Hotels want bottled water, towels, meals and small parcels taken to guest rooms at any hour without sending staff away from the desk. They need an enclosed indoor delivery robot on wheels. It carries two guests' orders separately locked, rides the lifts by itself and lets each guest take out only their own goods.

The maker is a specialist that sells through dealers. The dealers' technicians must be able to service it on site with hand tools. It is a middle-priced product: cost matters, but so does its look in a lobby.

Guests and children will touch it, lean on it and step in front of it. It must notice obstacles, stairs and contact in its path, and have a stop button that removes power from wheels and doors. With a flat battery, staff must still be able to push it aside and get the goods out. A spilt 0.33 litre can must stay in its compartment on a level floor.

It mates with an existing dock, which gives 29 V at up to 7 A through two level contacts, centred 57 and 111 mm above the floor. The dock's infrared beacon is 130 mm up.

| Need | Target |
|---|---|
| Output | 1,500 a year |
| Circle swept when turning | 550 mm at most |
| Height | 1,150 mm at most |
| Empty mass | 65 kg at most |
| Load | 10 kg in each of two compartments |
| Parcel, each compartment | 200 wide, 220 deep, 210 mm high |
| Speed on the level | at least 1 m/s |
| Ramp, loaded | 1:12, driven and held |
| Crossed from rest, loaded | lift gap 35 mm, step 10 mm |
| Stop from full speed, loaded, level | within 0.7 m |
| Running time at 60 W average | 8 h |
| Recharge | within 4 h |
| Door | opens within 3 s, pushes with 20 N at most |
| Push at 0.9 m height, empty | 50 N without falling over |

# The design

**A narrow circle and two parcels**

I start with the swept circle, because it fixes most of the layout. Two driven wheels on a common axle through the centre let a round base turn inside its own outline. With the axle 100 mm behind the centre, a base of 243 mm radius would sweep 686 mm. So the axle goes through the middle, with casters ahead and behind.

The parcels can lie side by side or one above the other. Side by side, two of them have a diagonal of 457 mm before any wall, door or post. One alone has 297 mm. I stack them and accept a taller, less stable machine. The bays stand 305 mm apart in height, and the robot comes out 1,010 mm tall. Its doors face backward, so scanner, cameras and dock contacts have the front.

**Keeping the driven wheels on the floor**

At the brief's limits the loaded robot weighs 85 kg. A 1:12 ramp then asks for 85 x 9.81 x 0.083 = 69 N, or 2.4 N m on each 70 mm radius wheel. A bought hub motor gives 5 N m rated and 9 N m peak, with no gearbox, and runs at 164 rpm for 1.2 m/s. Each has a spring-applied 4 N m brake; together they pull 2 x 4 / 0.07 = 114 N.

Six rigid wheels would leave a driven wheel hanging over a dip. I keep the casters rigid, so that the scanner stays level, and spring each driven wheel by itself with 12 mm of travel each way. A trailing arm is the simpler suspension. But with a 100 mm arm pivoted at axle height, one brake's 4 N m would shift 40 N of wheel load. I use an upright slide instead: two hardened 12 mm rods per wheel, 90 mm apart. The wheel stands 43 mm outside the rods, which puts about 3.2 N m on each bush, so the bushes are the long type, 57 mm.

Each rod has a spring of 2.25 N/mm, squeezed from 118 to 93.5 mm, which gives 55 N. Four of these and about 77 N of wheels and carriers put some 297 N on the tyres. Grip is then 178 N at a friction of 0.6 and 119 N at 0.4, just above what the brakes can use. Stiffer springs would give more grip, but would take load off the casters that keep the body upright.

The casters have 75 mm wheels. Their swivels stand 179 mm from the centre and need 56.5 mm of room, so they reach 236 mm. A 100 mm wheel with the same 16 mm trail would reach 246 mm, outside the skirt.

The chassis plate is 12.7 mm steel. It holds the rods upright and keeps weight low. The casters hang on two bridges bent from 4.76 mm steel, whose 21 mm flanges run beside the casters and carry the blow of a sill to the feet. I estimate that blow at up to 2.8 kN for a loaded run at a step; it needs a test. The wheel carriers are milled from aluminium bar, because bush bores and axle seat must lie true to each other. One carrier serves either side.

**Doors that stay out of the corridor**

A hinged door over a 240 mm opening would swing about that far toward the guest. I use a curved panel of 180 mm radius that turns 90 degrees inside the shell, on one link above the bay and one below. With its links it weighs about 0.6 kg, so starting it and moving it on a ramp take about 0.2 N m. A worm gearmotor of 0.45 N m through a 3:1 toothed belt gives 1.35 N m, or about 1.2 N m after losses, and opens the door in 2 s. A slip hub set to 0.9 N m limits the edge to 0.9 x 3 / 0.18 = 15 N. A spring-locked solenoid bolt through a link takes a guest's pull, so the belt doesn't. Staff release it with a pin through a 3.5 mm hole, and the slip hub lets them slide the door by hand.

**Frame, skins and their processes**

Four 20 mm aluminium posts, sawn from slotted profile, carry decks of 2.28 mm steel above a 4.76 mm floor plate. Decks, brackets and links are cut by laser and bent: at 1,500 a year they need no press tools.

The skins are injection moulded. Vacuum forming has cheaper tools, but the shells need inside bosses and a tongue at the seam, which would have to be bonded on. The body shells are 4 mm ABS, painted. Skirt, base cover, hatch and charging plate enclose the power electrics, so they are flame-retardant ABS. The sensor panel is black polycarbonate that is clear to infrared, because a camera looks through it at the floor.

**Noticing things, and stopping**

A laser scanner looks out of the gap between base and body. Ultrasonic sensors, a depth camera and the floor camera cover what its plane misses ahead; nothing looks for obstacles behind yet. Eight cliff sensors stand beside the casters. The robot may do 1.2 m/s only forward, over floor that it has seen, and 0.7 m/s down a ramp; elsewhere the limit is 0.3 m/s.

The skirt is the bumper. It floats 2 mm each way on foam rings, and its crest stands 3 mm outside the cover so that a wall meets it first. Six roller switches sense it. With so short a stroke it only signals contact; the other sensors must slow the robot beforehand.

The stop button has two contacts, each feeding one of two drive relays in series. The second also feeds the door motors.

**Power, cables and reopening it**

The battery is a 24 V, 20 Ah lithium iron phosphate pack, low in the middle, that slides up onto a blade plug. Driver, computer, motors, casters, sensors, screen and connectors are bought. Each motor cable leaves through the hollow axle and has a loop for the suspension's travel. One loom runs to the body through a floating drawer connector.

Assembly goes upward: casters and bridges on the chassis plate, rods and wheels, electronics, then the deck, whose screws draw the springs down. Base cover and skirt follow, then floor plate, posts, bay decks, head deck, sensor panel, front shell, liners, doors and rear shell. The head closes from above and the battery goes in last, from below. For service, four screws under bungs in the lower bay free the whole body, and the connector parts by itself. Motors and casters come out downward.

**Against the brief**

- Output: the processes suit 1,500 a year. Cost: not costed yet; that must be done before the moulds are ordered.
- Swept circle: met, 488 mm over the charging strips. Height: met, 1,010 mm.
- Mass: met by estimate as drawn, 55 kg; to be weighed, and again with the changes below, which bring it to about 60 kg. That rests on a guessed 5 kg, so it isn't shown until they are drawn and added up.
- Load: designed for 10 kg a bay; to be tested.
- Parcel: met. The opening is 240 mm wide and about 240 mm high above the sill, and a 200 mm wide parcel has about 247 mm of depth.
- Speed: met, 1.2 m/s.
- Ramp: met by calculation. At 75 kg it takes 61 N, against 2 x 5 / 0.07 = 143 N of rated drive, 114 N of brakes and 119 N of grip at a friction of 0.4.
- Gap of 35 mm: a caster pair carries about 220 N and needs 116 N of push, against 178 N of grip; to be tested on polished floors, where little is left.
- Step of 10 mm from rest: missed. It needs 204 N, and grip ends at about 8 mm. Higher steps need a run-up. The springs must be stiffer, 76 N each, which puts 381 N on the tyres and gives 229 N of grip; the wider base asked for below makes up for the load they take off the casters. At 80 kg, which allows 5 kg for that base and a larger pack, a caster pair then carries 202 N and needs 202 x 204 / 220 = 187 N; to be tested. Driven wheels that halt against the step need a friction of 0.6, which is all I count on, so they must get a tyre with more grip or a larger radius, and be tested too.
- Stop: 75 kg under 114 N takes 0.47 m, plus about 0.07 m of delay; met by calculation. Down the ramp it takes over 1 m, so there the controller keeps it to 0.7 m/s: at the limit of 85 kg that takes 85 x 0.7² / (2 x (114 - 69)) = 0.46 m, plus the delay.
- Running time: missed. 480 Wh / 60 W = 8 h would take the whole charge of a new pack, and the robot shuts down with a fifth in reserve, after 0.8 x 8 = 6.4 h; to be tested. The pack must grow to 20 / 0.8 = 25 Ah; that adds about 1 kg and makes it 120 x 25 / 20 = 150 mm deep, so the bridges must move apart on the wider base. It lasts 8 h only when new, so its loss with age must be worked out and added.
- Recharge: met by calculation, because the robot sleeps in the dock: at 10 W, or 0.4 A of the 7 A, it takes 20 Ah / 6.6 A = 3.0 h. Awake at 60 W, or 2.5 A, it would take 4.4 h and miss. The larger pack takes 25 / 6.6 = 3.8 h, and with the addition for age the charge put back must stay within 4 x 6.6 = 26 Ah. That is close, so the sleeping draw and the fall of the current toward full charge must be measured.
- Door: 2 s by calculation, plus about 0.1 s for the bolt, and 15 N by the slip hub's setting; to be tested.
- Push: I estimate that it tips onto its skirt's edge at about 66 N fore and aft, and falls only beyond that; to be tested. Casters already lift at 30 to 40 N, the price of a tall body on a narrow base. Children will lean on it, so the casters must stand as far out as a 550 mm circle allows, and both forces be worked out again with the stiffer springs.
- Spill: met on the level; the sill holds about half a litre.
- Separate orders: missed. Each door has its own bolt, but anyone with a pin can release it, so the pinholes need covers that only staff can open.
- Riding lifts: not shown. The radios are there, but the link to the hotel's lift controls must be worked out.
- Obstacles: missed behind the robot, which has to back out of the dock, so the base cover needs ultrasonic sensors at the rear; ahead, to be tested.
- Contact and stairs: to be tested. The bumper doesn't sense a push within about 20 degrees of the axle, where the robot doesn't drive.
- Stop button: met by the circuit; to be tested.
- Flat battery: met. A latching lever on each brake, reached under the skirt, frees the wheels, and the pinholes free the doors.
- Dock: met. The strips and the receiver stand at its heights.
- Service: hand tools are enough, but changing the battery means laying the robot down. Nobody should lower 55 kg by hand, so the service manual has the body taken off first, by its four screws, and two people then turn over the base alone.

The model that follows doesn't have the wider base, the stiffer springs, the larger pack, the better driven wheels, the rear sensors and the pinhole covers yet. All six hold up its release, and so does the link to the lifts.

design.py (build123d, millimetres) builds the pieces and their assembly, and ends with product, the parts list, where each made piece names the folder of its shop programs. Its other words: bodies: what moves as one, the first standing still; joins: how the copies of a body hold; joints: a tree, each at 0 in the pose drawn; stops: copies that meet at the end of a range; couples: gears, screws, belts and cables; rolls: how it runs on the floor; springs: their two ends; cables: drawn only; order: each copy with the way it comes from, and how far; show: about six seconds of the product at work; along: threaded on before the wire is fixed; carries: the load of its use; yearly: how many are made in a year; spec: the ratings, loads, sizes and flows of such a product; drives: what moves each axis; tools: tool points with their payload. Part 1 of 4:

FILE: design.py
"""Hotel delivery robot: a round base on two sprung, braked hub motors and four casters, two bays behind powered, bolted doors, and a sensor head."""

import math
from functools import cache

from build123d import *


# Stock, walls and gaps
PLATE, HEAVY, SHEET, THIN = 12.7, 4.76, 2.28, 1.52
WALL, SHELL, RIB, SEAM, DRAFT = 3, 4, 2, 0.6, 1
CLEAR = {3: 3.4, 4: 4.5, 5: 5.5, 6: 6.6}
CLINCH_HOLE, CLINCH_BODY = {3: 4.2, 4: 5.4, 6: 8.7}, {3: (6.3, 1.5), 4: (7.9, 2), 6: (11, 4)}
GROMMET_HOLE, INSERT_HOLE, STUD_HOLE, BOSS_D, END_THREAD, END_HOLE = 22, 5, 4, 9, 16, 20

# Base: (radius, height) on the outside
BASE_R, SKIRT_Z, SEAM_Z = 240, 30, 118
SKIRT_R, SKIRT_ROUND, SKIRT_LIP_R = 240, 14, 209
SKIRT_LEAD, CREST_DROP = 3, 7  # just under the seam the skirt stands further out than it can give, so that a wall meets it and not the cover
SKIRT_CREST_R, SKIRT_CREST_Z = BASE_R + SKIRT_LEAD, SEAM_Z - CREST_DROP
FLOAT, FLOAT_GAP, MOUNT_R, MOUNT_BEARINGS = 2, 0.5, 212, (23.5, 90, 156.5, 203.5, 270, 336.5)  # the skirt is the bumper, and gives so far each way; its ears lie clear of the cliff sensors' beams
MOUNT_HOLE, MOUNT_RING_D, MOUNT_SPACER_D, MOUNT_WASHER_D, MOUNT_WASHER_T = 14, 16, 6, 20, 1
COVER_BELLY, COVER_RIM = (236, 180), (226, 237)
TOP_R, TOP_Z = 199, 242
GUTTER_R, GUTTER_Z = 216, 233.5
COVER_HOLE = 4.8  # M4, ISO 273 coarse, for the moulding's shrinkage
NECK_R, NECK_Y, NECK_Z = 150, 42, 271
RING_R, RING_Z, RING_ARCS = 196, 245, 3
SONAR_D, SONAR_HOLE, SONAR_L, SONAR_PITCH = 16, 15.5, 12, 24
SONAR_R, SONAR_Z, SONAR_TILT, SONAR_SPREAD = 229.5, 222, 10, 30
HATCH_BEARING, HATCH_W, HATCH_H, HATCH_Z = -45, 130, 73, 166.5
CHARGE_W, CHARGE_H, CHARGE_Z = 132, 76, 85
STRIP_W, STRIP_H, STRIP_SUNK, STRIP_ZS = 102, 11, 1, (57, 111)
CHARGE_R = SKIRT_CREST_R + 0.3
STRIP_BACK = CHARGE_R - STRIP_SUNK
STRIP_SPAN = 2 * math.degrees(math.asin(STRIP_W / 2 / (STRIP_BACK + THIN)))
EYE_D, EYE_Z = 5.5, 130
SCANNER_D, SCANNER_Y, SCANNER_WINDOW = 76, -152, (52, 40, 18)

# Body: one arc from the hem through the waist to the shoulders
HEM_Z, HEM_BEVEL, WAIST_R, WAIST_Z, FLANK_R = 272, 2, 187.5, 695, 2950
LIP_R, LIP_Z, BEVEL, BLEND = 177, 920, 1.32, 14
TONGUE_TOP = 892
NOTCH_HALF, NOTCH_Z, NOTCH_ROUND, SHOULDER_ROUND = 80, 788, 26, 37
NOTCH_SIDE_BEVEL, NOTCH_FLOOR_BEVEL = 0.75, 0.8
GRILLE_Z, GRILLE_H, GRILLE_ARC = 401, 78, 22
GRILLE_PITCH, SPEAKER_D, SPEAKER_X = 6, 40, 198
SHELL_SCREW_Y, SHELL_SEATS = 10, ((208.5, 296), (187.5, 888))  # x and z of the rear shell's seats

# Head
HEAD_R, BAND_FOOT, BAND_BELLY, BAND_TOP = 176.5, LIP_Z - 9, (168, 932), (154, 941)
CONE, CREST_Y, CREST_Z, CROWN_R = ((152, 941), (126, 963), (104, 992)), -14, 997, 1800
BROW_SLOPE = ((-70, 965), (-153, 944))
DOME_R, DOME_Y, DOME_Z = 50, -118, 960
HOOD_R, HOOD_TOP = 44, 981
DOME_WALL, DOME_LEAN, DOME_SEAT_Z = 2, 18, 924
PANEL_W, PANEL_Z, PANEL_WALL = 232, 778, 3.5
FIELD_W, FIELD_H, FIELD_Z = 128, 112, 861
BROW_W, BROW_H, BROW_Z, BROW_Y = 116, 22, 903, -164
SLOT_W, SLOT_H, SLOT_Z, SLOT_Y, SLOT_RIM, WINDOW_T = 85, 15, 880, -168.5, 2.4, 1.5
HEAD_SONAR_Z, APERTURE_D, APERTURE_Z = 854, 4, 830
BAR_Z, BAR_HUB_DROP, FLOOR_TILT = 824, 36, 35  # the floor camera looks so far down, and sees the floor from 0.3 m ahead of the skirt
SLOPE, SLOPE_Y, SLOPE_Z = 18.5, -4, 996  # the screen's side of the top cover
SCREEN_W, SCREEN_H, SCREEN_T, SCREEN_ROUND, SCREEN_S, VIEW_W, VIEW_H = 164, 98, 16, 6, 53, 154, 86
GASKET_T, GASKET_SQUEEZED, GASKET_WINDOW = 3, 2, (VIEW_W + 2, VIEW_H + 3, 3)
STOP_S, BUTTON_X, BUTTON_S = 135, 42, 126

# Running gear
CHASSIS_R, CHASSIS_Z = 220, SKIRT_Z + WALL + FLOAT_GAP
CHASSIS_TOP = CHASSIS_Z + PLATE
TRACK, WHEEL_R, TYRE_W, RIM_R, BRAKE_R, BRAKE_FACE, BRAKE_OUT = 360, 70, 44, 57, 32, 34, 38
LEVER_L, LEVER_W, LEVER_T, LEVER_SWING = 46, 10, 2, 30
AXLE_D, AXLE_FLATS = 17, 14
CARRIER_X, CARRIER_W, CARRIER_L, CARRIER_H, CAP_L, CAP_T, CAP_SCREW_Y, CAP_THREAD = 137, 33, 124, 63.5, 56, 9.53, 18, 16
CARRIER_Z, AXLE_END_X = WHEEL_R - AXLE_FLATS / 2 + 0.2, CARRIER_X - CARRIER_W / 2
AXLE_SEAT, AXLE_SLOT = WHEEL_R + AXLE_FLATS / 2 - CARRIER_Z, AXLE_D + 0.2
TRAVEL, ROD_D, ROD_Y, ROD_HOLE, BUFFER_D, BUFFER_T = 12, 12, 45, 14, 20, 5
BUSH_D, BUSH_L, SEAT_WASHER = 21, 57, (28, 15, 2.5)  # LM12LUU, and ISO 7089 for M14
SPRING_D, SPRING_WIRE, SPRING_COILS, SPRING_FREE = 27, 2.5, 12, 118  # two of them give a wheel 150 N with its own weight
POCKET_D, POCKET_DEPTH, SLEEVE_FLANGE = SEAT_WASHER[0] + 0.4, 4, 2.5
SEAT_Z = CARRIER_Z + CARRIER_H - POCKET_DEPTH
SPRING_Z = SEAT_Z + SEAT_WASHER[2]
CASTER_X, CASTER_Y, CASTER_R, CASTER_H, TRAIL = 107, 144, 37.5, 95, 16  # as far out as they can swing inside the skirt
CASTER_HOLES, CASTER_PLATE_T, CASTER_ROOM = 46, 3.5, 56.5
BRIDGE_WEB_W, BRIDGE_WEB_Y, BRIDGE_LEG_W, BRIDGE_LEG_Y, BRIDGE_TOP = 144, 91, 72, 181, CASTER_H + HEAVY
BRIDGE_FLANGE_W, BRIDGE_FLANGE_H, BRIDGE_HAUNCH_R = 274, 21, 18
BRIDGE_WING = ((132, 97), (174, 139), (174, 152), (152, 174))
BUMPER_R, BUMPER_H, BUMPER_HOLES, ANVIL_SCREWS, ANVIL_SET = 218, 8, ((0, -11), (0, 11)), ((-10, 0), (2, 0)), 2.5
WALL_REACH = SKIRT_CREST_R - WALL - 0.4 - BUMPER_R  # from a bumper switch's screws to the skirt's wall
LEAF_AT = ((20, -217.4), (0, BUMPER_R))  # the front leaf stands aside, so that the charging studs and their leads pass it as the skirt goes on
LEAF_T, LEAF_W, LEAF_H, LEAF_BEND_R, LEAF_BACK = 1.21, 32, BRIDGE_TOP + HEAVY - CHASSIS_TOP, 5, -13.5
LEAF_FOOT, LEAF_SCREW_Y, LEAF_CLAMP_W, LEAF_SET, LEAF_WASHER = -25, 10, 10, 2, (12, 4.3, 3)
CLIFF_R, CLIFF_BEARINGS, CLIFF_AIM, CLIFF_SLANT = 200, (17, 62), 40, 35  # one on each side of each caster, looking out past it
CLIFF_NOSE, CLIFF_H, CLIFF_SCREW = 10, 10, (-14, 0)
DECK_R, DECK_TOP = 212, 226
DECK_Z = DECK_TOP - HEAVY
STANDOFF_H, STANDOFF_D, PILLAR_D = DECK_Z - CHASSIS_TOP, 16, 22
SPRING_L, SLEEVE_L = DECK_Z - SLEEVE_FLANGE - SPRING_Z, DECK_Z - SPRING_Z - TRAVEL - BUFFER_T
BATTERY, PAD, PAD_T, PAD_SQUEEZED, STRAP_Y, STRAP_SCREW_X = (170, 120, 140), (140, 22, 3), 5, 3.5, 38, 99
STRAP_H, GUIDE_W = BATTERY[2] + PAD_SQUEEZED - PLATE, 40
STRAP_TOP, BLADES, BATTERY_PLUG, PLUG_FLANGE = CHASSIS_TOP + STRAP_H + THIN, (10, 34, 12), (22, 44, 16), 3
MOTOR_LEAD_X, CLIP_Y, CLIP_Z, CLIP_SLOPE = 96, 41.5, 128, 28
TRAY_Y, TRAY_H, TRAY_HALF, DRIVER_Y, STANDOFF_L, POWER_STANDOFF_L = 148, 44, 100, 155, 8, 12
TRAY_TOP = BRIDGE_TOP + TRAY_H + SHEET
BOARD_T, POWER_BOARD, POWER_BOARD_Y, DOOR_BOARD, DOOR_BOARD_Y = 1.6, (186, 76), -141, (150, 54), -39
COMPUTER_PORT_Z, COMPUTER_PLUG, DRIVER_PORT_Z, DRIVER_PLUG = 40, 30, 14, 20  # the heights of the sockets, and the lengths of their plugs
CHARGE_FLANGE, CHARGE_BACK, TERMINAL_RISE = 10, (233, 241), 8
SERVICE_V, SERVICE_Z, SERVICE_US, SHELF_Z, EAR_Z = 188, 170, (-16, 10, 36), 136, 192
HINGE_U, HINGE_V, HATCH_SWING, CATCH_U, CATCH_V, CATCH_Z = -44, 222.5, 77, 47, 221.5, 149
FAN_Y, HUB_Y, LEVEL_T, LEVEL_SQUEEZED = 125, -100, 4, 3.5
SCANNER_Z = DECK_TOP + LEVEL_SQUEEZED + SHEET

# Upper frame, bays and doors
FLOOR_R, FLOOR_TOP = 211, 279
FLOOR_Z = FLOOR_TOP - HEAVY
PILLAR_L = FLOOR_Z - DECK_TOP
POST, POST_BORE, SIDE_POST, FRONT_POST, TAB_H, TAB_HOLE = 20, 4.2, (146, 34), (75, -135), 22, 12
BAY_R, BAY_PITCH, BAY_ZS, HEAD_Z = 168, 305, (301, 606), 900
LINER_W, LINER_H, LINER_Z, LINER_R, LINER_BACK, LINER_DRAFT = 249, 259.5, 132.75, 174.5, -112, 0.75
LINER_SCREW_ZS, PANEL_SCREW_ZS, WELL_FLOOR, SILL_H = (60, 160), (795, 850), 2.5, 13
BUNG_D = 10
MOUTH_W, MOUTH_H, MOUTH_R = 240, 252, 181.5
DOOR_R, DOOR_ARC, DOOR_SWING, CUSHION_W, ARM_OFFSET, ARM_W, ARM_L = 180, 90, 90, 5, -26, 32, 175
PIVOT_D, BEARING_D, BEARING_W, SEAT_LEAD = 8, 19, 6, 0.4
SPACER_D, SPACER_BORE, SPACER_L, LONG_SPACER_L = 11.5, 8.1, 5, 13
LINK_Z = -SHEET - SPACER_L - BEARING_W
UPPER_LINK_Z = BAY_PITCH + LINK_Z - LONG_SPACER_L
LINK_TAB_H, LINK_HOLE_H, LINK_HOLE_X, HUB_H, HUB_SCREW_R = 13.3, 6.4, 8, 8, 17
BELT_PITCH, BELT_W, BELT_SPAN, BELT_BEARING, DOOR_TEETH, MOTOR_TEETH = 3, 6, 133.6, 259, 60, 20  # HTD 3M, 130 teeth
SET_SCREW_Z = BELT_W + 4.3
LIMIT_R, STOP_R, STOP_D, STOP_L, STOP_SLEEVE_D = 90, 120, 7, 16, 10
LOCK_R, LOCK_W, LOCK_H, BOLT_D, BOLT_OUT, BOLT_STROKE = 145, 22, 34, 6, 20, 12
UNLOCK_Z, UNLOCK_HOLE = 24, 3.5
LOOM, DOOR_LOOMS = (134, 72), (134, -62)
COUPLER_AT, COUPLER, COUPLER_NOSE, COUPLER_BACK, COUPLER_GAP, COUPLER_PIN_X = (74, 18), (64, 16), 19, 12, 7, 28

UP, DOWN = (Align.CENTER, Align.CENTER, Align.MIN), (Align.CENTER, Align.CENTER, Align.MAX)
FLIP, FRONT, BACK = Rot(180, 0, 0), Rot(90, 0, 0), Rot(-90, 0, 0)


def polar(r, angle):
    return r * math.cos(math.radians(angle)), r * math.sin(math.radians(angle))


def both(x, y):
    return [(-x, y), (x, y)]


def four(x, y, y0=0):
    return both(x, y0 - y) + both(x, y0 + y)


def facing(bearing):
    """An upright frame whose z looks outward, so many degrees right of the front."""
    return Rot(0, 0, bearing) * FRONT


def flank(z):
    """The body's outer radius at height z."""
    return WAIST_R + FLANK_R - math.sqrt(FLANK_R ** 2 - (z - WAIST_Z) ** 2)


def pulley_r(teeth):
    """Outside radius of an HTD 3M pulley, whose pitch line lies 0.38 above the tips."""
    return teeth * BELT_PITCH / (2 * math.pi) - 0.38


# Hole patterns
RODS, STANDOFFS, CASTERS = sorted(four(CARRIER_X, ROD_Y)), four(97, 68), four(CASTER_X, CASTER_Y)
PILLARS, WELLS = four(90, 90, NECK_Y), both(70, -165) + both(168, 55)
POSTS = both(*SIDE_POST) + both(*FRONT_POST)
SKIRT_SCREWS = [polar(MOUNT_R, a) for a in MOUNT_BEARINGS]
LEAF_SCREWS = [(LEAF_FOOT, -LEAF_SCREW_Y), (LEAF_FOOT, LEAF_SCREW_Y)]
BRIDGE_FEET = both(60, 72.5) + [(0, 72.5)] + both(16, 167)
CASTER_SCREWS = [(x + u, CASTER_Y + v) for x in (-CASTER_X, CASTER_X) for u, v in four(CASTER_HOLES / 2, CASTER_HOLES / 2)]
TRAY_FEET, DRIVER_FEET, COMPUTER_FEET = four(112, 24), both(70, 4), four(84, 25)
POWER_HOLES, DOOR_BOARD_HOLES = four(74, 33), four(70, 22)
STRAP_FEET = four(STRAP_SCREW_X, STRAP_Y)
BATTERY_SCREWS = four(STRAP_SCREW_X, 15)
SERVICE_FEET = [(-15, -176), (39, -176)]
MOUNT_EARS, SCANNER_HOLES = both(44, -19) + [(0, 48)], [polar(28, a) for a in (30, 150, 270)]
KEY_HOLES = [(x, SCANNER_Y + y) for x, y in MOUNT_EARS[:2]]  # over the two screws that level the scanner
FAN_HOLES, IMU_HOLES, HUB_HOLES = four(25, 25), both(22, 0), both(42, 0)
SCANNER_GROMMET, FAN_GROMMET, LIGHT_BEARING = (66, -80), (-46, 60), -35
LIGHT_LEAD = polar(208, LIGHT_BEARING)
MOTOR_AT, MOTOR_HOLES = polar(BELT_SPAN, BELT_BEARING), [(x, y) for x in (-9, 24) for y in (-9, 9)]
MOTOR_SLOTS = [(-24, 0), (38, -20)]
HUB_SCREWS, HUB_PEGS = [polar(HUB_SCREW_R, a) for a in (90, 210, 330)], [polar(HUB_SCREW_R, a) for a in (30, 150)]
HEAD_TUBES, CAMERA_HOLES = both(120, -45) + both(118, 50), [polar(20, a) for a in (90, 210, 330)]
DEPTH_HOLES, SCREEN_FEET, SCREEN_HOLES = both(32, -149), both(38, 76), four(37.5, 10)
LOCK_AT, LOCK_HOLES, FLOOR_CAMERA_HOLES, VENT_Y = polar(LOCK_R, 90 + ARM_OFFSET), both(8, 0), both(14, 2), -50
COUPLER_HOLES, COUPLER_PORTS = both(COUPLER[0] / 2 + 7, 0), dict(zip(("floor", "dome", "screen", "depth", "power"), range(-20, 21, 10)))
COUPLER_SCREWS = [(COUPLER_AT[0] + x, COUPLER_AT[1] + y) for x, y in COUPLER_HOLES]
COMPUTER_PORTS, DRIVER_PORTS, SONAR_PORTS = [16 * k - 64 for k in range(9)], [22.5 * k - 45 for k in range(5)], [11 * k - 27.5 for k in range(6)]
POWER_PLUGS = {"battery": (-56, 27), "drive": (40, 27), "control": (59, 25), "computer": (66, 14), "body": (64, 2), "fan": (72, -9), "light": (59, -32), "sonar": (44, -33),
               "bumper": (30, -33), "front cliff": (88, -18), "rear cliff": (88, 18), "dock": (0, -33), "gauge": (-30, -33), "strips": (-70, -21), "socket": (-70, -6)}
DOOR_PLUGS = {"loom": (61, 11), "screen": (40, 20), "stop": (0, 21), "power": (-22, 21), "release": (20, 21), "motor 1": (60, -2), "motor 2": (60, -13),
              "open 1": (-64, 12), "shut 1": (-64, 4), "open 2": (-64, -4), "shut 2": (-64, -12), "sonar": (-50, -21), "lock 1": (-34, 21), "lock 2": (-46, 21)}
LINER_FEET = both(55, 28) + both(55, 110)

# Frames that several pieces share
SONARS = [facing(a + way * math.degrees(SONAR_PITCH / 2 / SONAR_R)) * Pos(0, SONAR_Z, SONAR_R) * Rot(-SONAR_TILT, 0, 0)
          for a in (-SONAR_SPREAD, 0, SONAR_SPREAD) for way in (-1, 1)]
HATCH = Rot(0, 0, HATCH_BEARING)
ANVILS = [Rot(0, 0, a) * Pos(BUMPER_R, 0, BRIDGE_TOP) for a in (225, 315, 135, 45)]
LEAVES = [Pos(x, y, CHASSIS_TOP) * Rot(0, 0, a) for (x, y), a in zip(LEAF_AT, (270, 90))]
BUMPERS = [anvil * Pos(0, 0, HEAVY) for anvil in ANVILS] + [leaf * Pos(0, 0, LEAF_H) for leaf in LEAVES]
CLIFFS = [Pos(*polar(CLIFF_R, end + way * a), CHASSIS_TOP) * Rot(0, 0, end + way * CLIFF_AIM) for end, way in ((270, -1), (270, 1), (90, 1), (90, -1)) for a in CLIFF_BEARINGS]
LOCKS = [Pos(*LOCK_AT, z) * Rot(0, 0, ARM_OFFSET) * Rot(0, turn, 0) for z, turn in ((FLOOR_Z, 180), (HEAD_Z, 0))]
UNLOCKS = [lock * Pos(0, reach, UNLOCK_Z) * BACK for lock, reach in zip(LOCKS, (41, 29.5))]  # pinholes in the neck and the head ring, in line with the locks' buttons
LOCK_BUTTON = Pos(0, LOCK_W / 2, UNLOCK_Z) * BACK
BUNGS = [Pos(0, LINER_R, LINER_Z - LINER_H / 2 + WALL) * Rot(-LINER_DRAFT, 0, 0) * Pos(x, y - LINER_R) for x, y in PILLARS]
DOME = Pos(0, DOME_Y, DOME_Z) * Rot(DOME_LEAN, 0, 0)
SLOPE_FACE = Pos(0, SLOPE_Y, SLOPE_Z) * Rot(-SLOPE, 0, 0)
SCREEN_BACK = SLOPE_FACE * Pos(0, SCREEN_S, -WALL - GASKET_SQUEEZED - SCREEN_T)
BUTTONS = [SLOPE_FACE * Pos(x, BUTTON_S) for x in (-BUTTON_X, BUTTON_X)]
STOP_BUTTON = SLOPE_FACE * Pos(0, STOP_S)
SHELL_SCREWS = [Rot(0, 0, turn) * Pos(flank(z) - 0.5, way * SHELL_SCREW_Y, z) * Rot(0, 90, 0) for x, z in SHELL_SEATS for turn, way in ((0, 1), (180, -1))]
LINER_WELLS = [Pos(x, FRONT_POST[1] + POST / 2, z) * BACK for h in LINER_SCREW_ZS for x, z in both(FRONT_POST[0], h)]
SHELL_BOSSES = [Pos(0, 0, z) * well * Pos(0, 0, -POST) * FLIP for z in BAY_ZS for well in LINER_WELLS]
ARM_ENDS = [Rot(0, 0, ARM_OFFSET), Rot(0, 0, ARM_OFFSET + DOOR_SWING)]
LIMITS = [end * Pos(0, LIMIT_R) for end in ARM_ENDS]
DOOR_STOPS = [end * Pos(way * (ARM_W + STOP_SLEEVE_D) / 2, STOP_R) for end, way in zip(ARM_ENDS, (1, -1))]


def plan(places):
    return [(p.position.X, p.position.Y) for p in places]


LOCK_SCREWS = plan([LOCKS[1] * Pos(p) for p in LOCK_HOLES])


def turned(outline):
    """The solid of revolution of an outline of (r, z) points; an arc is given as its three points."""
    with BuildPart() as body:
        with BuildSketch(Plane.XZ):
            with BuildLine():
                runs = [item if isinstance(item[0], tuple) else (item,) for item in outline]
                for run, following in zip(runs, runs[1:] + runs[:1]):
                    if len(run) == 3:
                        ThreePointArc(*run)
                    if math.dist(run[-1], following[0]) > 1e-6:
                        Line(run[-1], following[0])
            make_face()
        revolve(axis=Axis.Z)
    return body.part


def prism(plane, w, h, r, depth, taper=0):
    """A rounded rectangle drawn out from a plane; a positive taper narrows it."""
    with BuildPart() as body:
        with BuildSketch(plane):
            RectangleRounded(w, h, r)
        extrude(amount=depth, taper=taper)
    return body.part


def ahead(y, z, x=0):
    """A plane at y that looks to the front."""
    return Plane((x, y, z), (1, 0, 0), (0, -1, 0))


def behind(y, z, x=0):
    """A plane at y that looks to the back."""
    return Plane((x, y, z), (1, 0, 0), (0, 1, 0))


def drum(r, z0, z1):
    return Solid.make_cylinder(r, z1 - z0, Plane.XY.offset(z0))


def peg(d, length, draft=DRAFT):
    """A boss or core pin along z that is d across at z = 0 and grows by its draft."""
    return Solid.make_cone(d / 2, d / 2 + length * math.tan(math.radians(draft)), length)


def insert_seat(length, depth, draft=DRAFT):
    """A straight seat for a heat-set insert, and a drafted hole beyond it for the screw's tip."""
    return turned([(0, 0), (INSERT_HOLE / 2, 0), (INSERT_HOLE / 2, length), (2.3, length), (2.3 - (depth - length) * math.tan(math.radians(draft)), depth), (0, depth)])


def countersink():
    """The seat of an ISO 10642 M4 screw whose top is at z = 0."""
    return turned([(0, -8), (CLEAR[4] / 2, -8), (CLEAR[4] / 2, -2.25), (5.5, 1), (0, 1)])


def bent(plane, corners, t, inside=None):
    """The section of a strip t thick that lies left of the corners; its bends' inside radius is t unless it is given."""
    inside = inside or t
    near = [Vector(p) for p in corners]
    ways = [(b - a).normalized() for a, b in zip(near, near[1:])]
    left = [Vector(-w.Y, w.X) for w in ways]
    far = [p + (m + n) * t / (1 + m.dot(n)) for p, m, n in zip(near, left[:1] + left, left + left[-1:])]
    with BuildSketch(plane) as section:
        Polygon(*near, *far[::-1], align=None)
        for p, q, a, b in zip(near[1:-1], far[1:-1], ways, ways[1:]):
            for corner, r in zip((q, p) if a.cross(b).Z > 0 else (p, q), (inside, inside + t)):
                fillet(section.vertices().sort_by_distance(corner)[0], r)
    return section.sketch


def holes(spots, d):
    """Cuts round holes in the open sketch."""
    with Locations(*spots):
        Circle(d / 2, mode=Mode.SUBTRACT)


# ---- Skin of the base

def skirt_form(inset, top):
    """The skirt's outside, or what lies so far inside it."""
    r, centre = SKIRT_ROUND - inset, Vector(SKIRT_R - SKIRT_ROUND, SKIRT_Z + SKIRT_ROUND)
    corner = tuple(tuple(centre + Vector(polar(r, a)))[:2] for a in (-90, -46, -2))
    return turned([(0, SKIRT_Z + inset), corner, (SKIRT_CREST_R - inset, SKIRT_CREST_Z), (SKIRT_CREST_R - inset + 0.25, top), (0, top)])


def charge_opening(play=0):
    """Its sides lean by the skirt's draft"""
    with BuildPart() as opening:
        with BuildSketch(ahead(-200, CHARGE_Z)) as outline:
            Trapezoid(CHARGE_W + 2 * (SEAM + play) + 1, CHARGE_H + 2 * SEAM, 89.4, rotation=180)
            fillet(outline.vertices(), 5.5)
        extrude(amount=50)
    return opening.part


def skirt_rib():
    """It meets the chassis plate's rim at the end of the bumper's stroke"""
    centre, tip, face = Vector(SKIRT_R - SKIRT_ROUND, SKIRT_Z + SKIRT_ROUND), CHASSIS_TOP + 2, CHASSIS_R + FLOAT
    in_wall = [centre + Vector(polar(SKIRT_ROUND - WALL / 2, a)) for a in (-90, -50, -10)]
    with BuildPart() as rib:
        with BuildSketch(Plane.XZ):
            Polygon((face, in_wall[0].Y), *in_wall, (face + 0.2, in_wall[-1].Y), align=None)
        extrude(amount=2, both=True)
        with BuildSketch(Plane.YZ):
            Polygon((-1.2, SKIRT_Z), (1.2, SKIRT_Z), (1, tip), (-1, tip), align=None)
        extrude(amount=BASE_R, mode=Mode.INTERSECT)
    return rib.part


def caster_reliefs():
    """They clear the casters' swing at the end of the bumper's stroke, and show as shallow notches in the skirt's edge."""
    return [Pos(x, y, SKIRT_Z - 1) * peg(2 * (CASTER_ROOM + FLOAT), 15, -DRAFT) for x, y in CASTERS]


def make_skirt():
    """It lies on six washers, and foam rings centre it; a push on its front or back moves its wall against the nearest of six bumper switches."""
    with BuildPart() as skirt:
        add(skirt_form(0, SEAM_Z))
        add(skirt_form(WALL, SEAM_Z + 5), mode=Mode.SUBTRACT)
        # Above its crest the rim runs in toward the cover
        rim, clear = SEAM_Z - SEAM / 2, SKIRT_CREST_R + 5
        add(turned([(0, rim), (SKIRT_CREST_R - WALL / 2, rim), (SKIRT_CREST_R, SKIRT_CREST_Z), (clear, SKIRT_CREST_Z), (clear, SEAM_Z + 5), (0, SEAM_Z + 5)]), mode=Mode.SUBTRACT)
        with Locations(*[Rot(0, 0, a) for a in MOUNT_BEARINGS]):
            add(skirt_rib())
        with BuildSketch(Plane.XY.offset(SKIRT_Z - 1)):
            Circle(SKIRT_LIP_R)
            holes(SKIRT_SCREWS, MOUNT_HOLE + 8)
            RectangleRounded(TRACK + TYRE_W + 10, 2 * WHEEL_R + 4, 6)
            RectangleRounded(TRACK + 2 * (BRAKE_OUT + FLOAT + 1), 56, 4)
        extrude(amount=WALL + 1.5, mode=Mode.SUBTRACT)
        add([*caster_reliefs(), charge_opening()], mode=Mode.SUBTRACT)
        with Locations(*[(x, y, SKIRT_Z) for x, y in SKIRT_SCREWS]):
            Cylinder(MOUNT_HOLE / 2, WALL, align=UP, mode=Mode.SUBTRACT)
    return skirt.part


def cover_wall(inset):
    return (BASE_R - inset, SEAM_Z + SEAM / 2), (COVER_BELLY[0] - inset, COVER_BELLY[1]), (COVER_RIM[0] - inset * 0.75, COVER_RIM[1] - inset)


@cache
def cover_form(inset=0):
    """The base cover's outside with its gutter, neck and screw wells, or what lies so far inside it."""
    rim, gutter, top = COVER_RIM[1] - inset, GUTTER_Z - inset, TOP_Z - inset
    with BuildPart() as form:
        add(turned([(0, SEAM_Z + SEAM / 2), cover_wall(inset), (GUTTER_R + inset, rim), (GUTTER_R - 0.5 + inset, gutter), (TOP_R + 1 - inset, gutter), (TOP_R - inset, top), (0, top)]))
        with Locations((0, NECK_Y, top - 1)):
            Cone(NECK_R - inset, NECK_R - inset - 1, NECK_Z - top + 1, align=UP)
        with Locations(*[(x, y, DECK_TOP + WALL - inset) for x, y in WELLS]):
            add(peg(10 + 1.6 * inset, 20), mode=Mode.SUBTRACT)
    return form.part


def hatch_opening(depth=40):
    """The hatch's window with its finger notch, wider at the hinge for the hatch's swing."""
    face = facing(HATCH_BEARING) * Pos(0, HATCH_Z, 215)
    with BuildPart() as opening:
        add(prism(Plane(face * Pos(-0.4, 0)), HATCH_W + 2 * SEAM + 0.5, HATCH_H + 2 * SEAM - 0.4, 4.3, depth, -0.7))
        with Locations(face * Pos(HATCH_W / 2 - 10, 0)):
            add(peg(27.6, depth))
    return opening.part


DOCK_EYE = FRONT * Pos(0, EYE_Z, BASE_R)


def moulded_cover():
    with BuildPart() as cover:
        add(cover_form())
        add(cover_form(WALL), mode=Mode.SUBTRACT)
        # Holes for the scanner, the screws, the levelling key and the light's lead
        with BuildSketch(Plane.XY.offset(DECK_TOP - 1)):
            with Locations((0, SCANNER_Y)):
                Circle(SCANNER_D / 2 + 1.5)
            with Locations(*WELLS):
                Circle(COVER_HOLE / 2)
            with Locations(LIGHT_LEAD, *KEY_HOLES):
                Circle(3)
        extrude(amount=TOP_Z - DECK_TOP + 1, mode=Mode.SUBTRACT)
        add([hatch_opening(), charge_opening(FLOAT - 0.5)], mode=Mode.SUBTRACT)
    return cover.part


def make_base_cover():
    with BuildPart() as cover:
        add(moulded_cover())
        with Locations(*SONARS):
            Cylinder(SONAR_HOLE / 2, 12, mode=Mode.SUBTRACT)
        with Locations(DOCK_EYE):
            Cylinder(EYE_D / 2, 12, mode=Mode.SUBTRACT)
        # The lower lock's pinhole
        with Locations(UNLOCKS[0]):
            Cylinder(UNLOCK_HOLE / 2, 12, mode=Mode.SUBTRACT)
    return cover.part


def hatch_form():
    """The hatch's outside, as if it faced the front."""
    with BuildPart() as form:
        add(prism(ahead(-150, HATCH_Z), HATCH_W, HATCH_H, 4, 100))
        add(turned([(0, SEAM_Z + SEAM / 2), cover_wall(0), (0, COVER_RIM[1])]), mode=Mode.INTERSECT)
    return form.part


KNUCKLE_ZS, KNUCKLE_HOLE = (SHELF_Z + SHEET + 0.2, EAR_Z - 0.3 - WALL), 2.9


def moulded_hatch():
    with BuildPart() as hatch:
        add(hatch_form())
        add(turned([(0, SEAM_Z + SEAM / 2), cover_wall(WALL), (0, COVER_RIM[1] - WALL)]), mode=Mode.SUBTRACT)
        # Two knuckles and the magnet's seat
        for z, reach in zip(KNUCKLE_ZS, (233.5, 230.5)):
            with BuildPart():
                with BuildSketch(Plane.XY.offset(z - 1)):
                    with Locations((HINGE_U, -HINGE_V)):
                        Circle(4)
                    Polygon((HINGE_U - 4, -HINGE_V), (HINGE_U - 4.5, 1 - reach), (HINGE_U + 4.5, -reach - 0.5), (HINGE_U + 4, -HINGE_V), align=None)
                extrude(amount=WALL + 2)
                add(prism(ahead(5 - HINGE_V, z + WALL / 2, HINGE_U), 20, WALL - 0.2, 0.5, 20, -0.7), mode=Mode.INTERSECT)
        with Locations(Pos(CATCH_U, -CATCH_V, CATCH_Z) * FRONT):
            add(peg(10, 10.5))
            Cylinder(3.05, 3, align=UP, mode=Mode.SUBTRACT)
            add(peg(4.4, 9, -DRAFT), mode=Mode.SUBTRACT)
    return hatch.part


def make_hatch():
    with BuildPart() as hatch:
        add(moulded_hatch())
        with Locations(*[(HINGE_U, -HINGE_V, z + WALL / 2) for z in KNUCKLE_ZS]):
            Cylinder(KNUCKLE_HOLE / 2, WALL + 1, mode=Mode.SUBTRACT)
    return hatch.part


def light_section(start):
    return [(start, COVER_RIM[1]), (COVER_RIM[0], COVER_RIM[1]), (COVER_RIM[0] - 0.8, COVER_RIM[1] + 3.2), (RING_R + 0.3, RING_Z), (RING_R, TOP_Z)]


def make_light_arc():
    """One third of the diffuser, in the middle of the front."""
    span = 360 / RING_ARCS - 0.1
    with BuildPart() as arc:
        with BuildSketch(Plane(Rot(0, 0, -90 - span / 2) * FRONT)):
            Polygon(*light_section(COVER_RIM[0] - WALL), (TOP_R + 1, TOP_Z), (COVER_RIM[0] - WALL - 0.2, COVER_RIM[1] + 1), align=None)
        revolve(axis=Axis.Z, revolution_arc=span)
    return arc.part


def charge_form():
    with BuildPart() as form:
        add(prism(ahead(-220, CHARGE_Z), CHARGE_W, CHARGE_H, 5, 25, DRAFT))
        add(drum(CHARGE_R, 0, 200), mode=Mode.INTERSECT)
        fillet(form.faces().sort_by(Axis.Y)[0].edges(), 1.2)
        with BuildPart(mode=Mode.SUBTRACT):
            add([prism(ahead(-220, z), STRIP_W + 0.8, STRIP_H + 0.6, 0.3, 25) for z in STRIP_ZS])
            add(drum(STRIP_BACK, 0, 200), mode=Mode.SUBTRACT)
    return form.part


def charge_back():
    """The charging plate's back, which leans with the skirt's wall."""
    return Solid.make_cone(*CHARGE_BACK, 200).rotate(Axis.Z, 90)


def roller_notch():
    """It lets the charging plate's upper rim pass the front bumper switch as the skirt goes on"""
    with BuildPart() as notch:
        add(prism(ahead(-230, CHARGE_Z + CHARGE_H / 2, LEAF_AT[0][0]), 12, 10, 1, 12, 5))
        add(drum(SKIRT_CREST_R - WALL, 0, 200), mode=Mode.INTERSECT)
    return notch.part


def make_charging_plate():
    with BuildPart() as plate:
        add(charge_form())
        # A flange at each side is bonded behind the skirt's wall
        with BuildPart():
            add(prism(ahead(-210, CHARGE_Z - 4), CHARGE_W + 2 * CHARGE_FLANGE, CHARGE_H - 18, 4, 35, DRAFT))
            add(skirt_form(WALL, SEAM_Z + 5), mode=Mode.INTERSECT)
        add(charge_back(), mode=Mode.SUBTRACT)
        with BuildPart(mode=Mode.SUBTRACT):
            add(prism(ahead(-220, CHARGE_Z), CHARGE_W - 4, CHARGE_H - 4, 3, 25, DRAFT))
            add(drum(SKIRT_CREST_R - WALL, 0, 200), mode=Mode.INTERSECT)
        add(roller_notch(), mode=Mode.SUBTRACT)
        with Locations(*[Pos(0, -SKIRT_CREST_R, z) * FRONT for z in STRIP_ZS]):
            Cylinder(CLEAR[4] / 2, 12, mode=Mode.SUBTRACT)
    return plate.part


def make_charging_strip():
    with BuildPart() as strip:
        with BuildSketch(Plane(Rot(0, 0, -90 - STRIP_SPAN / 2) * FRONT)):
            with Locations((STRIP_BACK + THIN / 2, 0)):
                Rectangle(THIN, STRIP_H)
        revolve(axis=Axis.Z, revolution_arc=STRIP_SPAN)
    return strip.part


# ---- Skin of the body

def body_form(inset=0, z0=HEM_Z, z1=LIP_Z + 10):
    """The body before its shoulders are bevelled, or what lies so far inside it."""
    with BuildPart() as form:
        for z in (z0 + (z1 - z0) * k / 6 for k in range(7)):
            with BuildSketch(Plane.XY.offset(z)):
                Circle(flank(z) - inset)
        loft()
    return form.part


def collar_line(r, inset, notched):
    """The shoulders' edge at radius r, with the notch for the sensor panel; inset sinks it into the wall."""
    out = r - LIP_R
    top = LIP_Z - BEVEL * out - inset * math.hypot(1, BEVEL)
    half = NOTCH_HALF + NOTCH_SIDE_BEVEL * out + inset * math.hypot(1, NOTCH_SIDE_BEVEL)
    floor = NOTCH_Z - NOTCH_FLOOR_BEVEL * out - inset * math.hypot(1, NOTCH_FLOOR_BEVEL)
    low, high, end = NOTCH_ROUND + 0.6 * out + inset, SHOULDER_ROUND - 0.75 * out - inset, LIP_R * math.radians(100)
    at = lambda s, z: Vector(r * math.sin(s / LIP_R), -r * math.cos(s / LIP_R), z)
    level = lambda a, b, z: Edge.make_three_point_arc(at(a, z), at((a + b) / 2, z), at(b, z))
    if not notched:
        return [level(-end, end, top).rotate(Axis.Z, 180)]

    def corner(s, z, radius, first, way):
        turns = [first + way * 15 * k for k in range(7)]
        points = [at(s + polar(radius, a)[0], z + polar(radius, a)[1]) for a in turns]
        along = lambda p, a: Vector(-p.Y, p.X, 0) / LIP_R * polar(1, a + way * 90)[0] + Vector(0, 0, polar(1, a + way * 90)[1])
        return Edge.make_spline(points, [along(points[0], turns[0]), along(points[-1], turns[-1])])

    right = [corner(half - low, floor + low, low, -90, 1), Edge.make_line(at(half, floor + low), at(half, top - high)),
             corner(half + high, top - high, high, 180, -1), level(half + high, end, top)]
    return [e.mirror(Plane.YZ) for e in right] + [level(low - half, half - low, floor)] + right


def shell_form(side, inset=0, core=LIP_R):
    """One half of the body between the radius core and its skin, bevelled at the shoulders. side: -1 front, 1 rear."""
    z0, z1 = HEM_Z - inset, LIP_Z + 20
    bevel = Shell([Face.make_surface_from_curves(a, b) for a, b in zip(collar_line(LIP_R - 8, inset, side < 0), collar_line(LIP_R + 26, inset, side < 0))])
    with BuildPart() as form:
        add(body_form(inset, z0, z1).rotate(Axis.Z, -90 * side))
        add(drum(core, z0, z1).rotate(Axis.Z, -90 * side), mode=Mode.SUBTRACT)
        with Locations((0, side * (150 - 10 - inset), WAIST_Z)):
            Box(500, 300, 1000, mode=Mode.INTERSECT)
    half = min(form.part.solid().split(bevel, Keep.ALL), key=lambda s: s.center().Z)
    skin = half.faces().filter_by(GeomType.BSPLINE).sort_by(SortBy.AREA)[-1]
    return half.fillet(BLEND - inset, [e for e in skin.edges() if e.bounding_box().min.Z > WAIST_Z])


def half_space(y, side):
    """All that lies in front of y (side -1) or behind it (side 1)."""
    return Solid.make_box(600, 300, 1100, Plane((-300, y if side > 0 else y - 300, 0)))


def grille_notch(way):
    depth = flank(GRILLE_Z) * math.sin(math.radians(GRILLE_ARC))
    with BuildPart() as notch:
        with BuildSketch(Plane.YZ.offset(way * 160)):
            Polygon((10, GRILLE_Z - GRILLE_H / 2 - 1.6), (10, GRILLE_Z + GRILLE_H / 2 + 1.6), (-depth - 10, GRILLE_Z + GRILLE_H / 2 + 0.3), (-depth - 10, GRILLE_Z - GRILLE_H / 2 - 0.3), align=None)
        extrude(amount=70, dir=(way, 0, 0))
        with Locations(Rot(0, 0, -way * (GRILLE_ARC + 0.2))):
            add(half_space(0, -1), mode=Mode.SUBTRACT)
    return notch.part


def half_shell(side):
    hem = flank(HEM_Z)
    with BuildPart() as shell:
        add(shell_form(side))
        add(shell_form(side, SHELL, LIP_R - 3), mode=Mode.SUBTRACT)
        # The hem is bevelled outside, and slopes up inside for draft
        edge = [(hem + HEM_BEVEL, HEM_Z - 1), (hem + HEM_BEVEL, HEM_Z + 3 * HEM_BEVEL), (hem - HEM_BEVEL, HEM_Z + 0.1), (hem - 5, HEM_Z + 0.6)]
        add(turned([(0, HEM_Z - 1), *edge, (0, HEM_Z + 0.6)]).rotate(Axis.Z, -90 * side), mode=Mode.SUBTRACT)
    return shell.part


def make_front_shell():
    with BuildPart() as shell:
        add(half_shell(-1))
        add(half_space(-SEAM / 2, 1), mode=Mode.SUBTRACT)
        # A tongue reaches under the rear shell
        with BuildPart():
            add(body_form(SHELL / 2 + 0.15, HEM_Z + 1, TONGUE_TOP).rotate(Axis.Z, 90))
            add(body_form(SHELL - 0.15).rotate(Axis.Z, 90), mode=Mode.SUBTRACT)
            with Locations((0, 1, WAIST_Z)):
                Box(500, 4, 1000, mode=Mode.INTERSECT)
        # Eight bosses meet the front posts
        with BuildPart():
            add([place * peg(BOSS_D, 60, 0.55) for place in SHELL_BOSSES])
            add(body_form(SHELL - 0.5).rotate(Axis.Z, 90), mode=Mode.INTERSECT)
        with BuildPart(mode=Mode.SUBTRACT):
            add([place * insert_seat(6, 60, 0.55) for place in SHELL_BOSSES])
            add(body_form(0.65 * SHELL).rotate(Axis.Z, 90), mode=Mode.INTERSECT)
        add([grille_notch(-1), grille_notch(1)], mode=Mode.SUBTRACT)
    return shell.part


def mouth(z, grow=0):
    return prism(behind(100, z + LINER_Z), MOUTH_W + 2 * grow, MOUTH_H + 2 * grow, 14 + grow, 130, -DRAFT)


def moulded_rear():
    """The side with the bays' openings"""
    with BuildPart() as shell:
        add(half_shell(1))
        add(half_space(SEAM / 2, -1), mode=Mode.SUBTRACT)
        with BuildPart(mode=Mode.SUBTRACT):
            add(body_form(SHELL / 2, HEM_Z - 1, TONGUE_TOP + 0.4).rotate(Axis.Z, -90))
            add(half_space(3.4, -1), mode=Mode.INTERSECT)
        # Reveals lead in to the doors
        with BuildPart():
            add([mouth(z, RIB) for z in BAY_ZS])
            add(body_form(SHELL / 2).rotate(Axis.Z, -90), mode=Mode.INTERSECT)
            add(drum(MOUTH_R, HEM_Z, LIP_Z), mode=Mode.SUBTRACT)
        add([mouth(z) for z in BAY_ZS], mode=Mode.SUBTRACT)
        # Two ribs beside each screw bear on the frame's tab
        for x, z in SHELL_SEATS:
            with BuildPart():
                with BuildSketch(Plane.YZ.offset(-250)):
                    with Locations((0, z - 4.5), (0, z + 4.5)):
                        Polygon((3.5, -0.7), (50, -1.15), (50, 1.15), (3.5, 0.7), align=None)
                extrude(amount=500)
                Box(2 * x, 200, 2000, mode=Mode.SUBTRACT)
                add(body_form(SHELL - 0.6, z - 20, z + 20).rotate(Axis.Z, -90), mode=Mode.INTERSECT)
    return shell.part


def make_rear_shell():
    with BuildPart() as shell:
        add(moulded_rear())
        with Locations(*SHELL_SCREWS):
            add(countersink(), mode=Mode.SUBTRACT)
    return shell.part

def grille_band(inset, grow):
    """What lies inset under the body's skin within the grille's outline, which looks along +x."""
    w = 2 * flank(GRILLE_Z) * math.sin(math.radians(GRILLE_ARC / 2)) - 2
    with BuildPart() as band:
        add(prism(Plane((180, 0, GRILLE_Z), (0, 1, 0), (1, 0, 0)), w + 2 * grow, GRILLE_H + 2 * grow + 0.8, max(4 + grow, 1.5), 40, DRAFT))
        add(body_form(inset, GRILLE_Z - 60, GRILLE_Z + 60).rotate(Axis.Z, 180), mode=Mode.INTERSECT)
    return band.part


def make_side_grille():
    with BuildPart() as grille:
        add([grille_band(-0.8, 0), grille_band(SHELL + 0.1, 5)])
        add(body_form(SHELL + 2.1, GRILLE_Z - 60, GRILLE_Z + 60).rotate(Axis.Z, 180), mode=Mode.SUBTRACT)
        add(grille_band(1.4, -2.2), mode=Mode.SUBTRACT)
        # The speaker's seat and its sound holes
        with BuildPart():
            with Locations(Pos(SPEAKER_X, 0, GRILLE_Z) * Rot(0, 90, 0)):
                add(peg(SPEAKER_D, 12))
                add(peg(SPEAKER_D - 3.4, 12, -DRAFT), mode=Mode.SUBTRACT)
            add(grille_band(0.6, -3), mode=Mode.INTERSECT)
        with BuildSketch(Plane((SPEAKER_X, 0, GRILLE_Z), (0, 1, 0), (1, 0, 0))):
            for ring in (1, 2):
                with PolarLocations(ring * GRILLE_PITCH, 6 * ring):
                    Circle(1.25)
            Circle(1.25)
        extrude(amount=15, mode=Mode.SUBTRACT)
    return grille.part


# ---- Skin of the head

def panel_form():
    with BuildPart() as form:
        add(prism(ahead(-125, (PANEL_Z + LIP_Z) / 2), PANEL_W, LIP_Z - PANEL_Z, 3, 60, 0.7))
        add(drum(HEAD_R, PANEL_Z - 5, LIP_Z + 5), mode=Mode.INTERSECT)
        with BuildPart(mode=Mode.SUBTRACT):
            add(prism(ahead(-150, FIELD_Z), FIELD_W, FIELD_H, 10, 30, -DRAFT))
            add(drum(HEAD_R - 1, PANEL_Z, LIP_Z), mode=Mode.SUBTRACT)
        # A raised rim frames the camera's window
        with BuildPart():
            add(prism(ahead(SLOT_Y, SLOT_Z), SLOT_W + 2 * SLOT_RIM, SLOT_H + 2 * SLOT_RIM, SLOT_H / 2 + SLOT_RIM - 0.5, 10, 2))
            add(drum(HEAD_R, PANEL_Z, LIP_Z), mode=Mode.INTERSECT)
        add(prism(ahead(BROW_Y, BROW_Z), BROW_W, BROW_H, 3, 15, -4), mode=Mode.SUBTRACT)
        add(prism(ahead(SLOT_Y, SLOT_Z), SLOT_W, SLOT_H, SLOT_H / 2 - 0.5, 10, -4), mode=Mode.SUBTRACT)
    return form.part


def make_sensor_panel():
    """Black, but clear to infrared: the floor camera looks through it."""
    with BuildPart() as panel:
        add(panel_form())
        with BuildPart(mode=Mode.SUBTRACT):
            add(drum(HEAD_R - PANEL_WALL, PANEL_Z - 5, LIP_Z + 5))
            add(prism(ahead(BROW_Y + 2.5, BROW_Z), BROW_W + 5, BROW_H + 4, 5, 15, -4), mode=Mode.SUBTRACT)
            add(prism(ahead(SLOT_Y + 2.3, SLOT_Z), SLOT_W + 4, SLOT_H + 4, SLOT_H / 2 + 1.5, 10, -4), mode=Mode.SUBTRACT)
        with BuildSketch(ahead(-160, 0)):
            with Locations((0, SLOT_Z)):
                SlotOverall(SLOT_W - 6, SLOT_H - 5)
        extrude(amount=20, mode=Mode.SUBTRACT)
        with Locations(*[Pos(x, -HEAD_R, z) * FRONT for x, z in both(SONAR_PITCH / 2, HEAD_SONAR_Z)]):
            Cylinder(SONAR_HOLE / 2, 12, mode=Mode.SUBTRACT)
        with Locations(Pos(0, -HEAD_R, APERTURE_Z) * FRONT):
            Cylinder(APERTURE_D / 2, 12, mode=Mode.SUBTRACT)
        # Bosses that meet the front posts
        with BuildPart():
            with Locations(*[Pos(x, FRONT_POST[1] - POST / 2, z) * FRONT for h in PANEL_SCREW_ZS for x, z in both(FRONT_POST[0], h)]):
                add(peg(BOSS_D, 18))
                add(insert_seat(6, 11), mode=Mode.SUBTRACT)
            add(drum(HEAD_R - 2, PANEL_Z, LIP_Z), mode=Mode.INTERSECT)
    return panel.part


def make_camera_window():
    with BuildPart() as window:
        with BuildSketch():
            SlotOverall(SLOT_W - 1, SLOT_H - 1)
        extrude(amount=WINDOW_T)
    return window.part


def band_form(inset=0):
    low = BAND_FOOT - inset
    crown = (HEAD_R - inset - 0.2, LIP_Z), (BAND_BELLY[0] - 0.7 * inset, BAND_BELLY[1] - 0.7 * inset), (BAND_TOP[0] - 0.3 * inset, BAND_TOP[1] - inset)
    return turned([(0, low), (HEAD_R - inset, low), crown, (0, BAND_TOP[1] - inset)])


def dome_socket(grow=0):
    """The seat of the dome's foot. Its front leans with the dome, and its back stands upright."""
    lean, high, r = math.radians(DOME_LEAN), BAND_TOP[1] + 2 - DOME_SEAT_Z, DOME_R + 0.9 + grow
    y, long = DOME_Y + (DOME_Z - DOME_SEAT_Z) * math.tan(lean), r / math.cos(lean) + 0.1
    with BuildPart() as socket:
        for z, draft, reach in ((DOME_SEAT_Z - grow, 0, 1), (DOME_SEAT_Z + high, 0.3, high * math.tan(lean) + 0.5)):
            with BuildSketch(Plane((0, y, z))):
                with Locations((0, 0), (0, -reach)):
                    Ellipse(long + draft, r + draft, rotation=90)
                Rectangle(2 * (r + draft), reach, align=(Align.CENTER, Align.MAX))
        loft()
    return socket.part


def moulded_ring():
    top = BAND_TOP[1]
    with BuildPart() as ring:
        add(band_form())
        add(band_form(WALL), mode=Mode.SUBTRACT)
        # Under the top cover: the opening, four tubes and the dome's socket
        with BuildSketch(Plane.XY.offset(top - WALL)):
            Circle(BAND_TOP[0] - 10)
            for x, y in HEAD_TUBES:
                with Locations(Rot(0, 0, math.degrees(math.atan2(y, x))) * Pos(math.hypot(x, y) + 15, 0)):
                    SlotCenterToCenter(30, 16, mode=Mode.SUBTRACT)
        extrude(amount=WALL, mode=Mode.SUBTRACT)
        with BuildPart():
            add(dome_socket(2.5))
            add(band_form(), mode=Mode.INTERSECT)
        add(dome_socket(), mode=Mode.SUBTRACT)
        with BuildSketch(Plane((0, DOME_Y, DOME_SEAT_Z))):
            SlotCenterPoint((0, 12), (0, 0), 79)
            with Locations((0, 9)):
                Circle(HOOD_R + 2.5)
        extrude(amount=-4, mode=Mode.SUBTRACT)
        with Locations(*[(x, y, HEAD_Z) for x, y in HEAD_TUBES]):
            add(peg(BOSS_D, top - HEAD_Z, 0.6))
            add(peg(CLEAR[4], top - HEAD_Z + 1, 0.6), mode=Mode.SUBTRACT)
        # The sensor panel takes the place of the skirt's front
        with Locations((0, -150, LIP_Z)):
            Box(PANEL_W + 2, 80, 20, align=DOWN, mode=Mode.SUBTRACT)
    return ring.part


def make_head_ring():
    with BuildPart() as ring:
        add(moulded_ring())
        # The upper lock's pinhole
        with Locations(UNLOCKS[1]):
            Cylinder(UNLOCK_HOLE / 2, 12, mode=Mode.SUBTRACT)
    return ring.part


@cache
def top_form(inset=0):
    """The top cover's outside, or what lies so far inside it: a hollow cone, cut by a crowned front slope and the screen's flat."""
    (r0, z0), (r1, z1), (r2, z2) = CONE
    (y1, h1), (y2, h2) = BROW_SLOPE
    with BuildPart() as form:
        add(turned([(0, z0 - inset), ((r0 - 0.2 * inset, z0 - inset), (r1 - 0.72 * inset, z1 - 0.69 * inset), (r2 - 0.86 * inset, z2 - 0.5 * inset)),
                    (r2 - 5 - inset, CREST_Z + 5), (0, CREST_Z + 5)]).rotate(Axis.Z, 90))
        with BuildSketch(Plane.YZ) as side:
            with BuildLine():
                slope = ThreePointArc((y2, h2 - inset), (y1 + 0.38 * inset, h1 - 0.92 * inset), (CREST_Y + 0.35 * inset, CREST_Z - inset))
                Polyline(slope @ 1, (160, CREST_Z - inset), (160, z0 - 20), (y2, z0 - 20), slope @ 0)
            make_face()
            fillet(side.vertices().sort_by_distance((CREST_Y, CREST_Z, 0))[0], 12 - inset)
        crown = Axis((0, 0, CREST_Z - CROWN_R), (0, 1, 0))
        revolve(side.sketch.rotate(crown, -6), crown, 12, mode=Mode.INTERSECT)
        split(bisect_by=Plane(SLOPE_FACE * Pos(0, 0, -inset)), keep=Keep.BOTTOM)
    return form.part


def dome_opening():
    return Solid.make_cone(DOME_R + 2, DOME_R + 1.5, 30, Plane((0, DOME_Y + 1.5, CONE[0][1] - 1)))


BUTTON_HOLES = [(place, 16.5) for place in BUTTONS] + [(STOP_BUTTON, 22.5)]


def moulded_top():
    low = CONE[0][1]
    with BuildPart() as cover:
        add(top_form())
        add(top_form(WALL), mode=Mode.SUBTRACT)
        add(dome_opening(), mode=Mode.SUBTRACT)
        with BuildSketch(Plane.XY.offset(low)):
            with Locations(plan([SLOPE_FACE * Pos(0, SCREEN_S)])[0]):
                RectangleRounded(VIEW_W, VIEW_H * math.cos(math.radians(SLOPE)), 3)
        extrude(amount=60, mode=Mode.SUBTRACT)
        # Two sockets fit over the heads of the ring's screws, and two screws in wells hold the cover from above
        seats, wells = [(x, y, low) for x, y in HEAD_TUBES[:2]], [(x, y, low) for x, y in HEAD_TUBES[2:]]
        with BuildPart():
            with Locations(*seats, *wells):
                add(peg(12, 30))
            with Locations(*seats):
                add(peg(7.5, 30, -DRAFT), mode=Mode.SUBTRACT)
            add(top_form(WALL / 2), mode=Mode.INTERSECT)
        with Locations(*wells):
            add(peg(7.6, 30).moved(Pos(0, 0, WELL_FLOOR)), mode=Mode.SUBTRACT)
            Cylinder(CLEAR[4] / 2, WELL_FLOOR, align=UP, mode=Mode.SUBTRACT)
    return cover.part


def make_top_cover():
    with BuildPart() as cover:
        add(moulded_top())
        # Holes for the buttons
        for place, d in BUTTON_HOLES:
            with Locations(place):
                Cylinder(d / 2, 8, mode=Mode.SUBTRACT)
    return cover.part


DOME_FOOT = Plane(DOME.inverse() * Pos(0, DOME_Y, DOME_SEAT_Z + 0.1))


def dome_form(inset=0):
    r = DOME_R - inset
    return turned([(0, -60), (r + 60 * math.tan(math.radians(DRAFT)), -60), ((r, 0), polar(r, 45), (0, r))])


def make_dome():
    """Half a sphere on a drafted foot. It leans forward, so that the sphere runs on below its widest and no seam crosses the camera's view."""
    with BuildPart() as dome:
        add(dome_form())
        add(dome_form(DOME_WALL), mode=Mode.SUBTRACT)
        split(bisect_by=DOME_FOOT)
    return dome.part


# ---- Chassis

def make_chassis_plate():
    """It holds the guide rods upright and the robot's weight low. Battery, hub motors and casters come out downward through its openings."""
    with BuildPart() as plate:
        with BuildSketch() as outline:
            Circle(CHASSIS_R)
            with Locations(*both((TRACK - TYRE_W) / 2 + 47, 0)):
                RectangleRounded(100, 2 * WHEEL_R + 4, 6, mode=Mode.SUBTRACT)
            with Locations(*both(AXLE_END_X + 22.5, 0)):
                RectangleRounded(50, CAP_L + 10, 5, mode=Mode.SUBTRACT)
            RectangleRounded(BATTERY[0] + 1, BATTERY[1] + 1, 5, mode=Mode.SUBTRACT)
            # Notches back the tips of the battery's guides
            RectangleRounded(GUIDE_W + 4, BATTERY[1] + 1.5 + 2 * THIN, 1.5, mode=Mode.SUBTRACT)
            for x, y in CASTERS:
                SlotCenterPoint((x * 1.2, y * 1.2), (x, y), 2 * CASTER_ROOM, mode=Mode.SUBTRACT)
            fillet([v for v in outline.vertices() if abs(math.hypot(v.X, v.Y) - CHASSIS_R) < 0.01], 4)
            holes(RODS + STANDOFFS, CLEAR[6])
            holes([(x, way * y) for x, y in BRIDGE_FEET for way in (-1, 1)], CLEAR[5])
            holes(STRAP_FEET + BATTERY_SCREWS, 5)
            holes(SKIRT_SCREWS, 4)
            holes(plan([leaf * Pos(p) for leaf in LEAVES for p in LEAF_SCREWS]), 4 + 2 * LEAF_SET)
            holes(plan(CLIFFS), CLIFF_NOSE)
            holes(plan([place * Pos(CLIFF_SCREW) for place in CLIFFS]), 4)
        extrude(amount=PLATE)
    return plate.part


def make_caster_bridge():
    """Carries two casters and two bumper switches, and the power board or the driver and computer; drawn for the rear, standing on the chassis plate."""
    high = CASTER_H - CHASSIS_TOP
    web = [(64, 0), (BRIDGE_WEB_Y, 0), (BRIDGE_WEB_Y, high), (BRIDGE_WEB_Y + 15, high)]
    leg = [(BRIDGE_LEG_Y - 15, high), (BRIDGE_LEG_Y, high), (BRIDGE_LEG_Y, HEAVY), (BRIDGE_LEG_Y - 23, HEAVY)]
    with BuildPart() as bridge:
        with BuildSketch(Plane.XY.offset(high)) as top:
            Polygon(*BRIDGE_WING, *[(-x, y) for x, y in BRIDGE_WING[::-1]], align=None)
            fillet(top.vertices(), 8)
        extrude(amount=HEAVY)
        # Web and leg run on as flanges beside the casters, above their swing, and carry the blow of a sill to the feet
        for corners, foot_w in ((web, BRIDGE_WEB_W), (leg, BRIDGE_LEG_W)):
            with BuildPart():
                extrude(bent(Plane.YZ, corners, HEAVY), amount=BRIDGE_FLANGE_W / 2, both=True)
                with BuildSketch(Plane.XZ):
                    with Locations(*both((foot_w + BRIDGE_FLANGE_W) / 2, 0)):
                        RectangleRounded(BRIDGE_FLANGE_W, 2 * (high - BRIDGE_FLANGE_H), BRIDGE_HAUNCH_R)
                extrude(amount=-CHASSIS_R, mode=Mode.SUBTRACT)
        with BuildSketch(Plane.XY.offset(high)):
            for places, d in ((CASTER_SCREWS, 5), ([(x, TRAY_Y + y) for x, y in TRAY_FEET] + [(x, DRIVER_Y + y) for x, y in DRIVER_FEET], 4),
                              ([(x, y - POWER_BOARD_Y) for x, y in POWER_HOLES], CLINCH_HOLE[3])):
                with Locations(*places):
                    Circle(d / 2)
            # The anvils' screws slide in these slots
            (near, _), (far, _) = ANVIL_SCREWS
            with Locations(*[anvil * Pos((near + far) / 2, 0, -BRIDGE_TOP) for anvil in ANVILS[2:]]):
                SlotCenterToCenter(far - near + 2 * ANVIL_SET, 4.8)
        extrude(amount=HEAVY, mode=Mode.SUBTRACT)
        with Locations(*BRIDGE_FEET):
            Cylinder(5 / 2, HEAVY, align=UP, mode=Mode.SUBTRACT)
    return bridge.part


def make_bumper_anvil():
    """Carries a bumper switch, and its nose stops the skirt's wall before the switch bottoms. Both are set to the wall as one, from below, over a gauge as thick as the skirt's float."""
    with BuildPart() as anvil:
        with BuildSketch() as outline:
            Polygon((-17, -17), (8, -17), (WALL_REACH - FLOAT, -7), (WALL_REACH - FLOAT, 7), (8, 17), (-17, 17), align=None)
            fillet(outline.vertices(), 4)
            holes(BUMPER_HOLES, 3)
            holes(ANVIL_SCREWS, 4)
        extrude(amount=HEAVY)
    return anvil.part
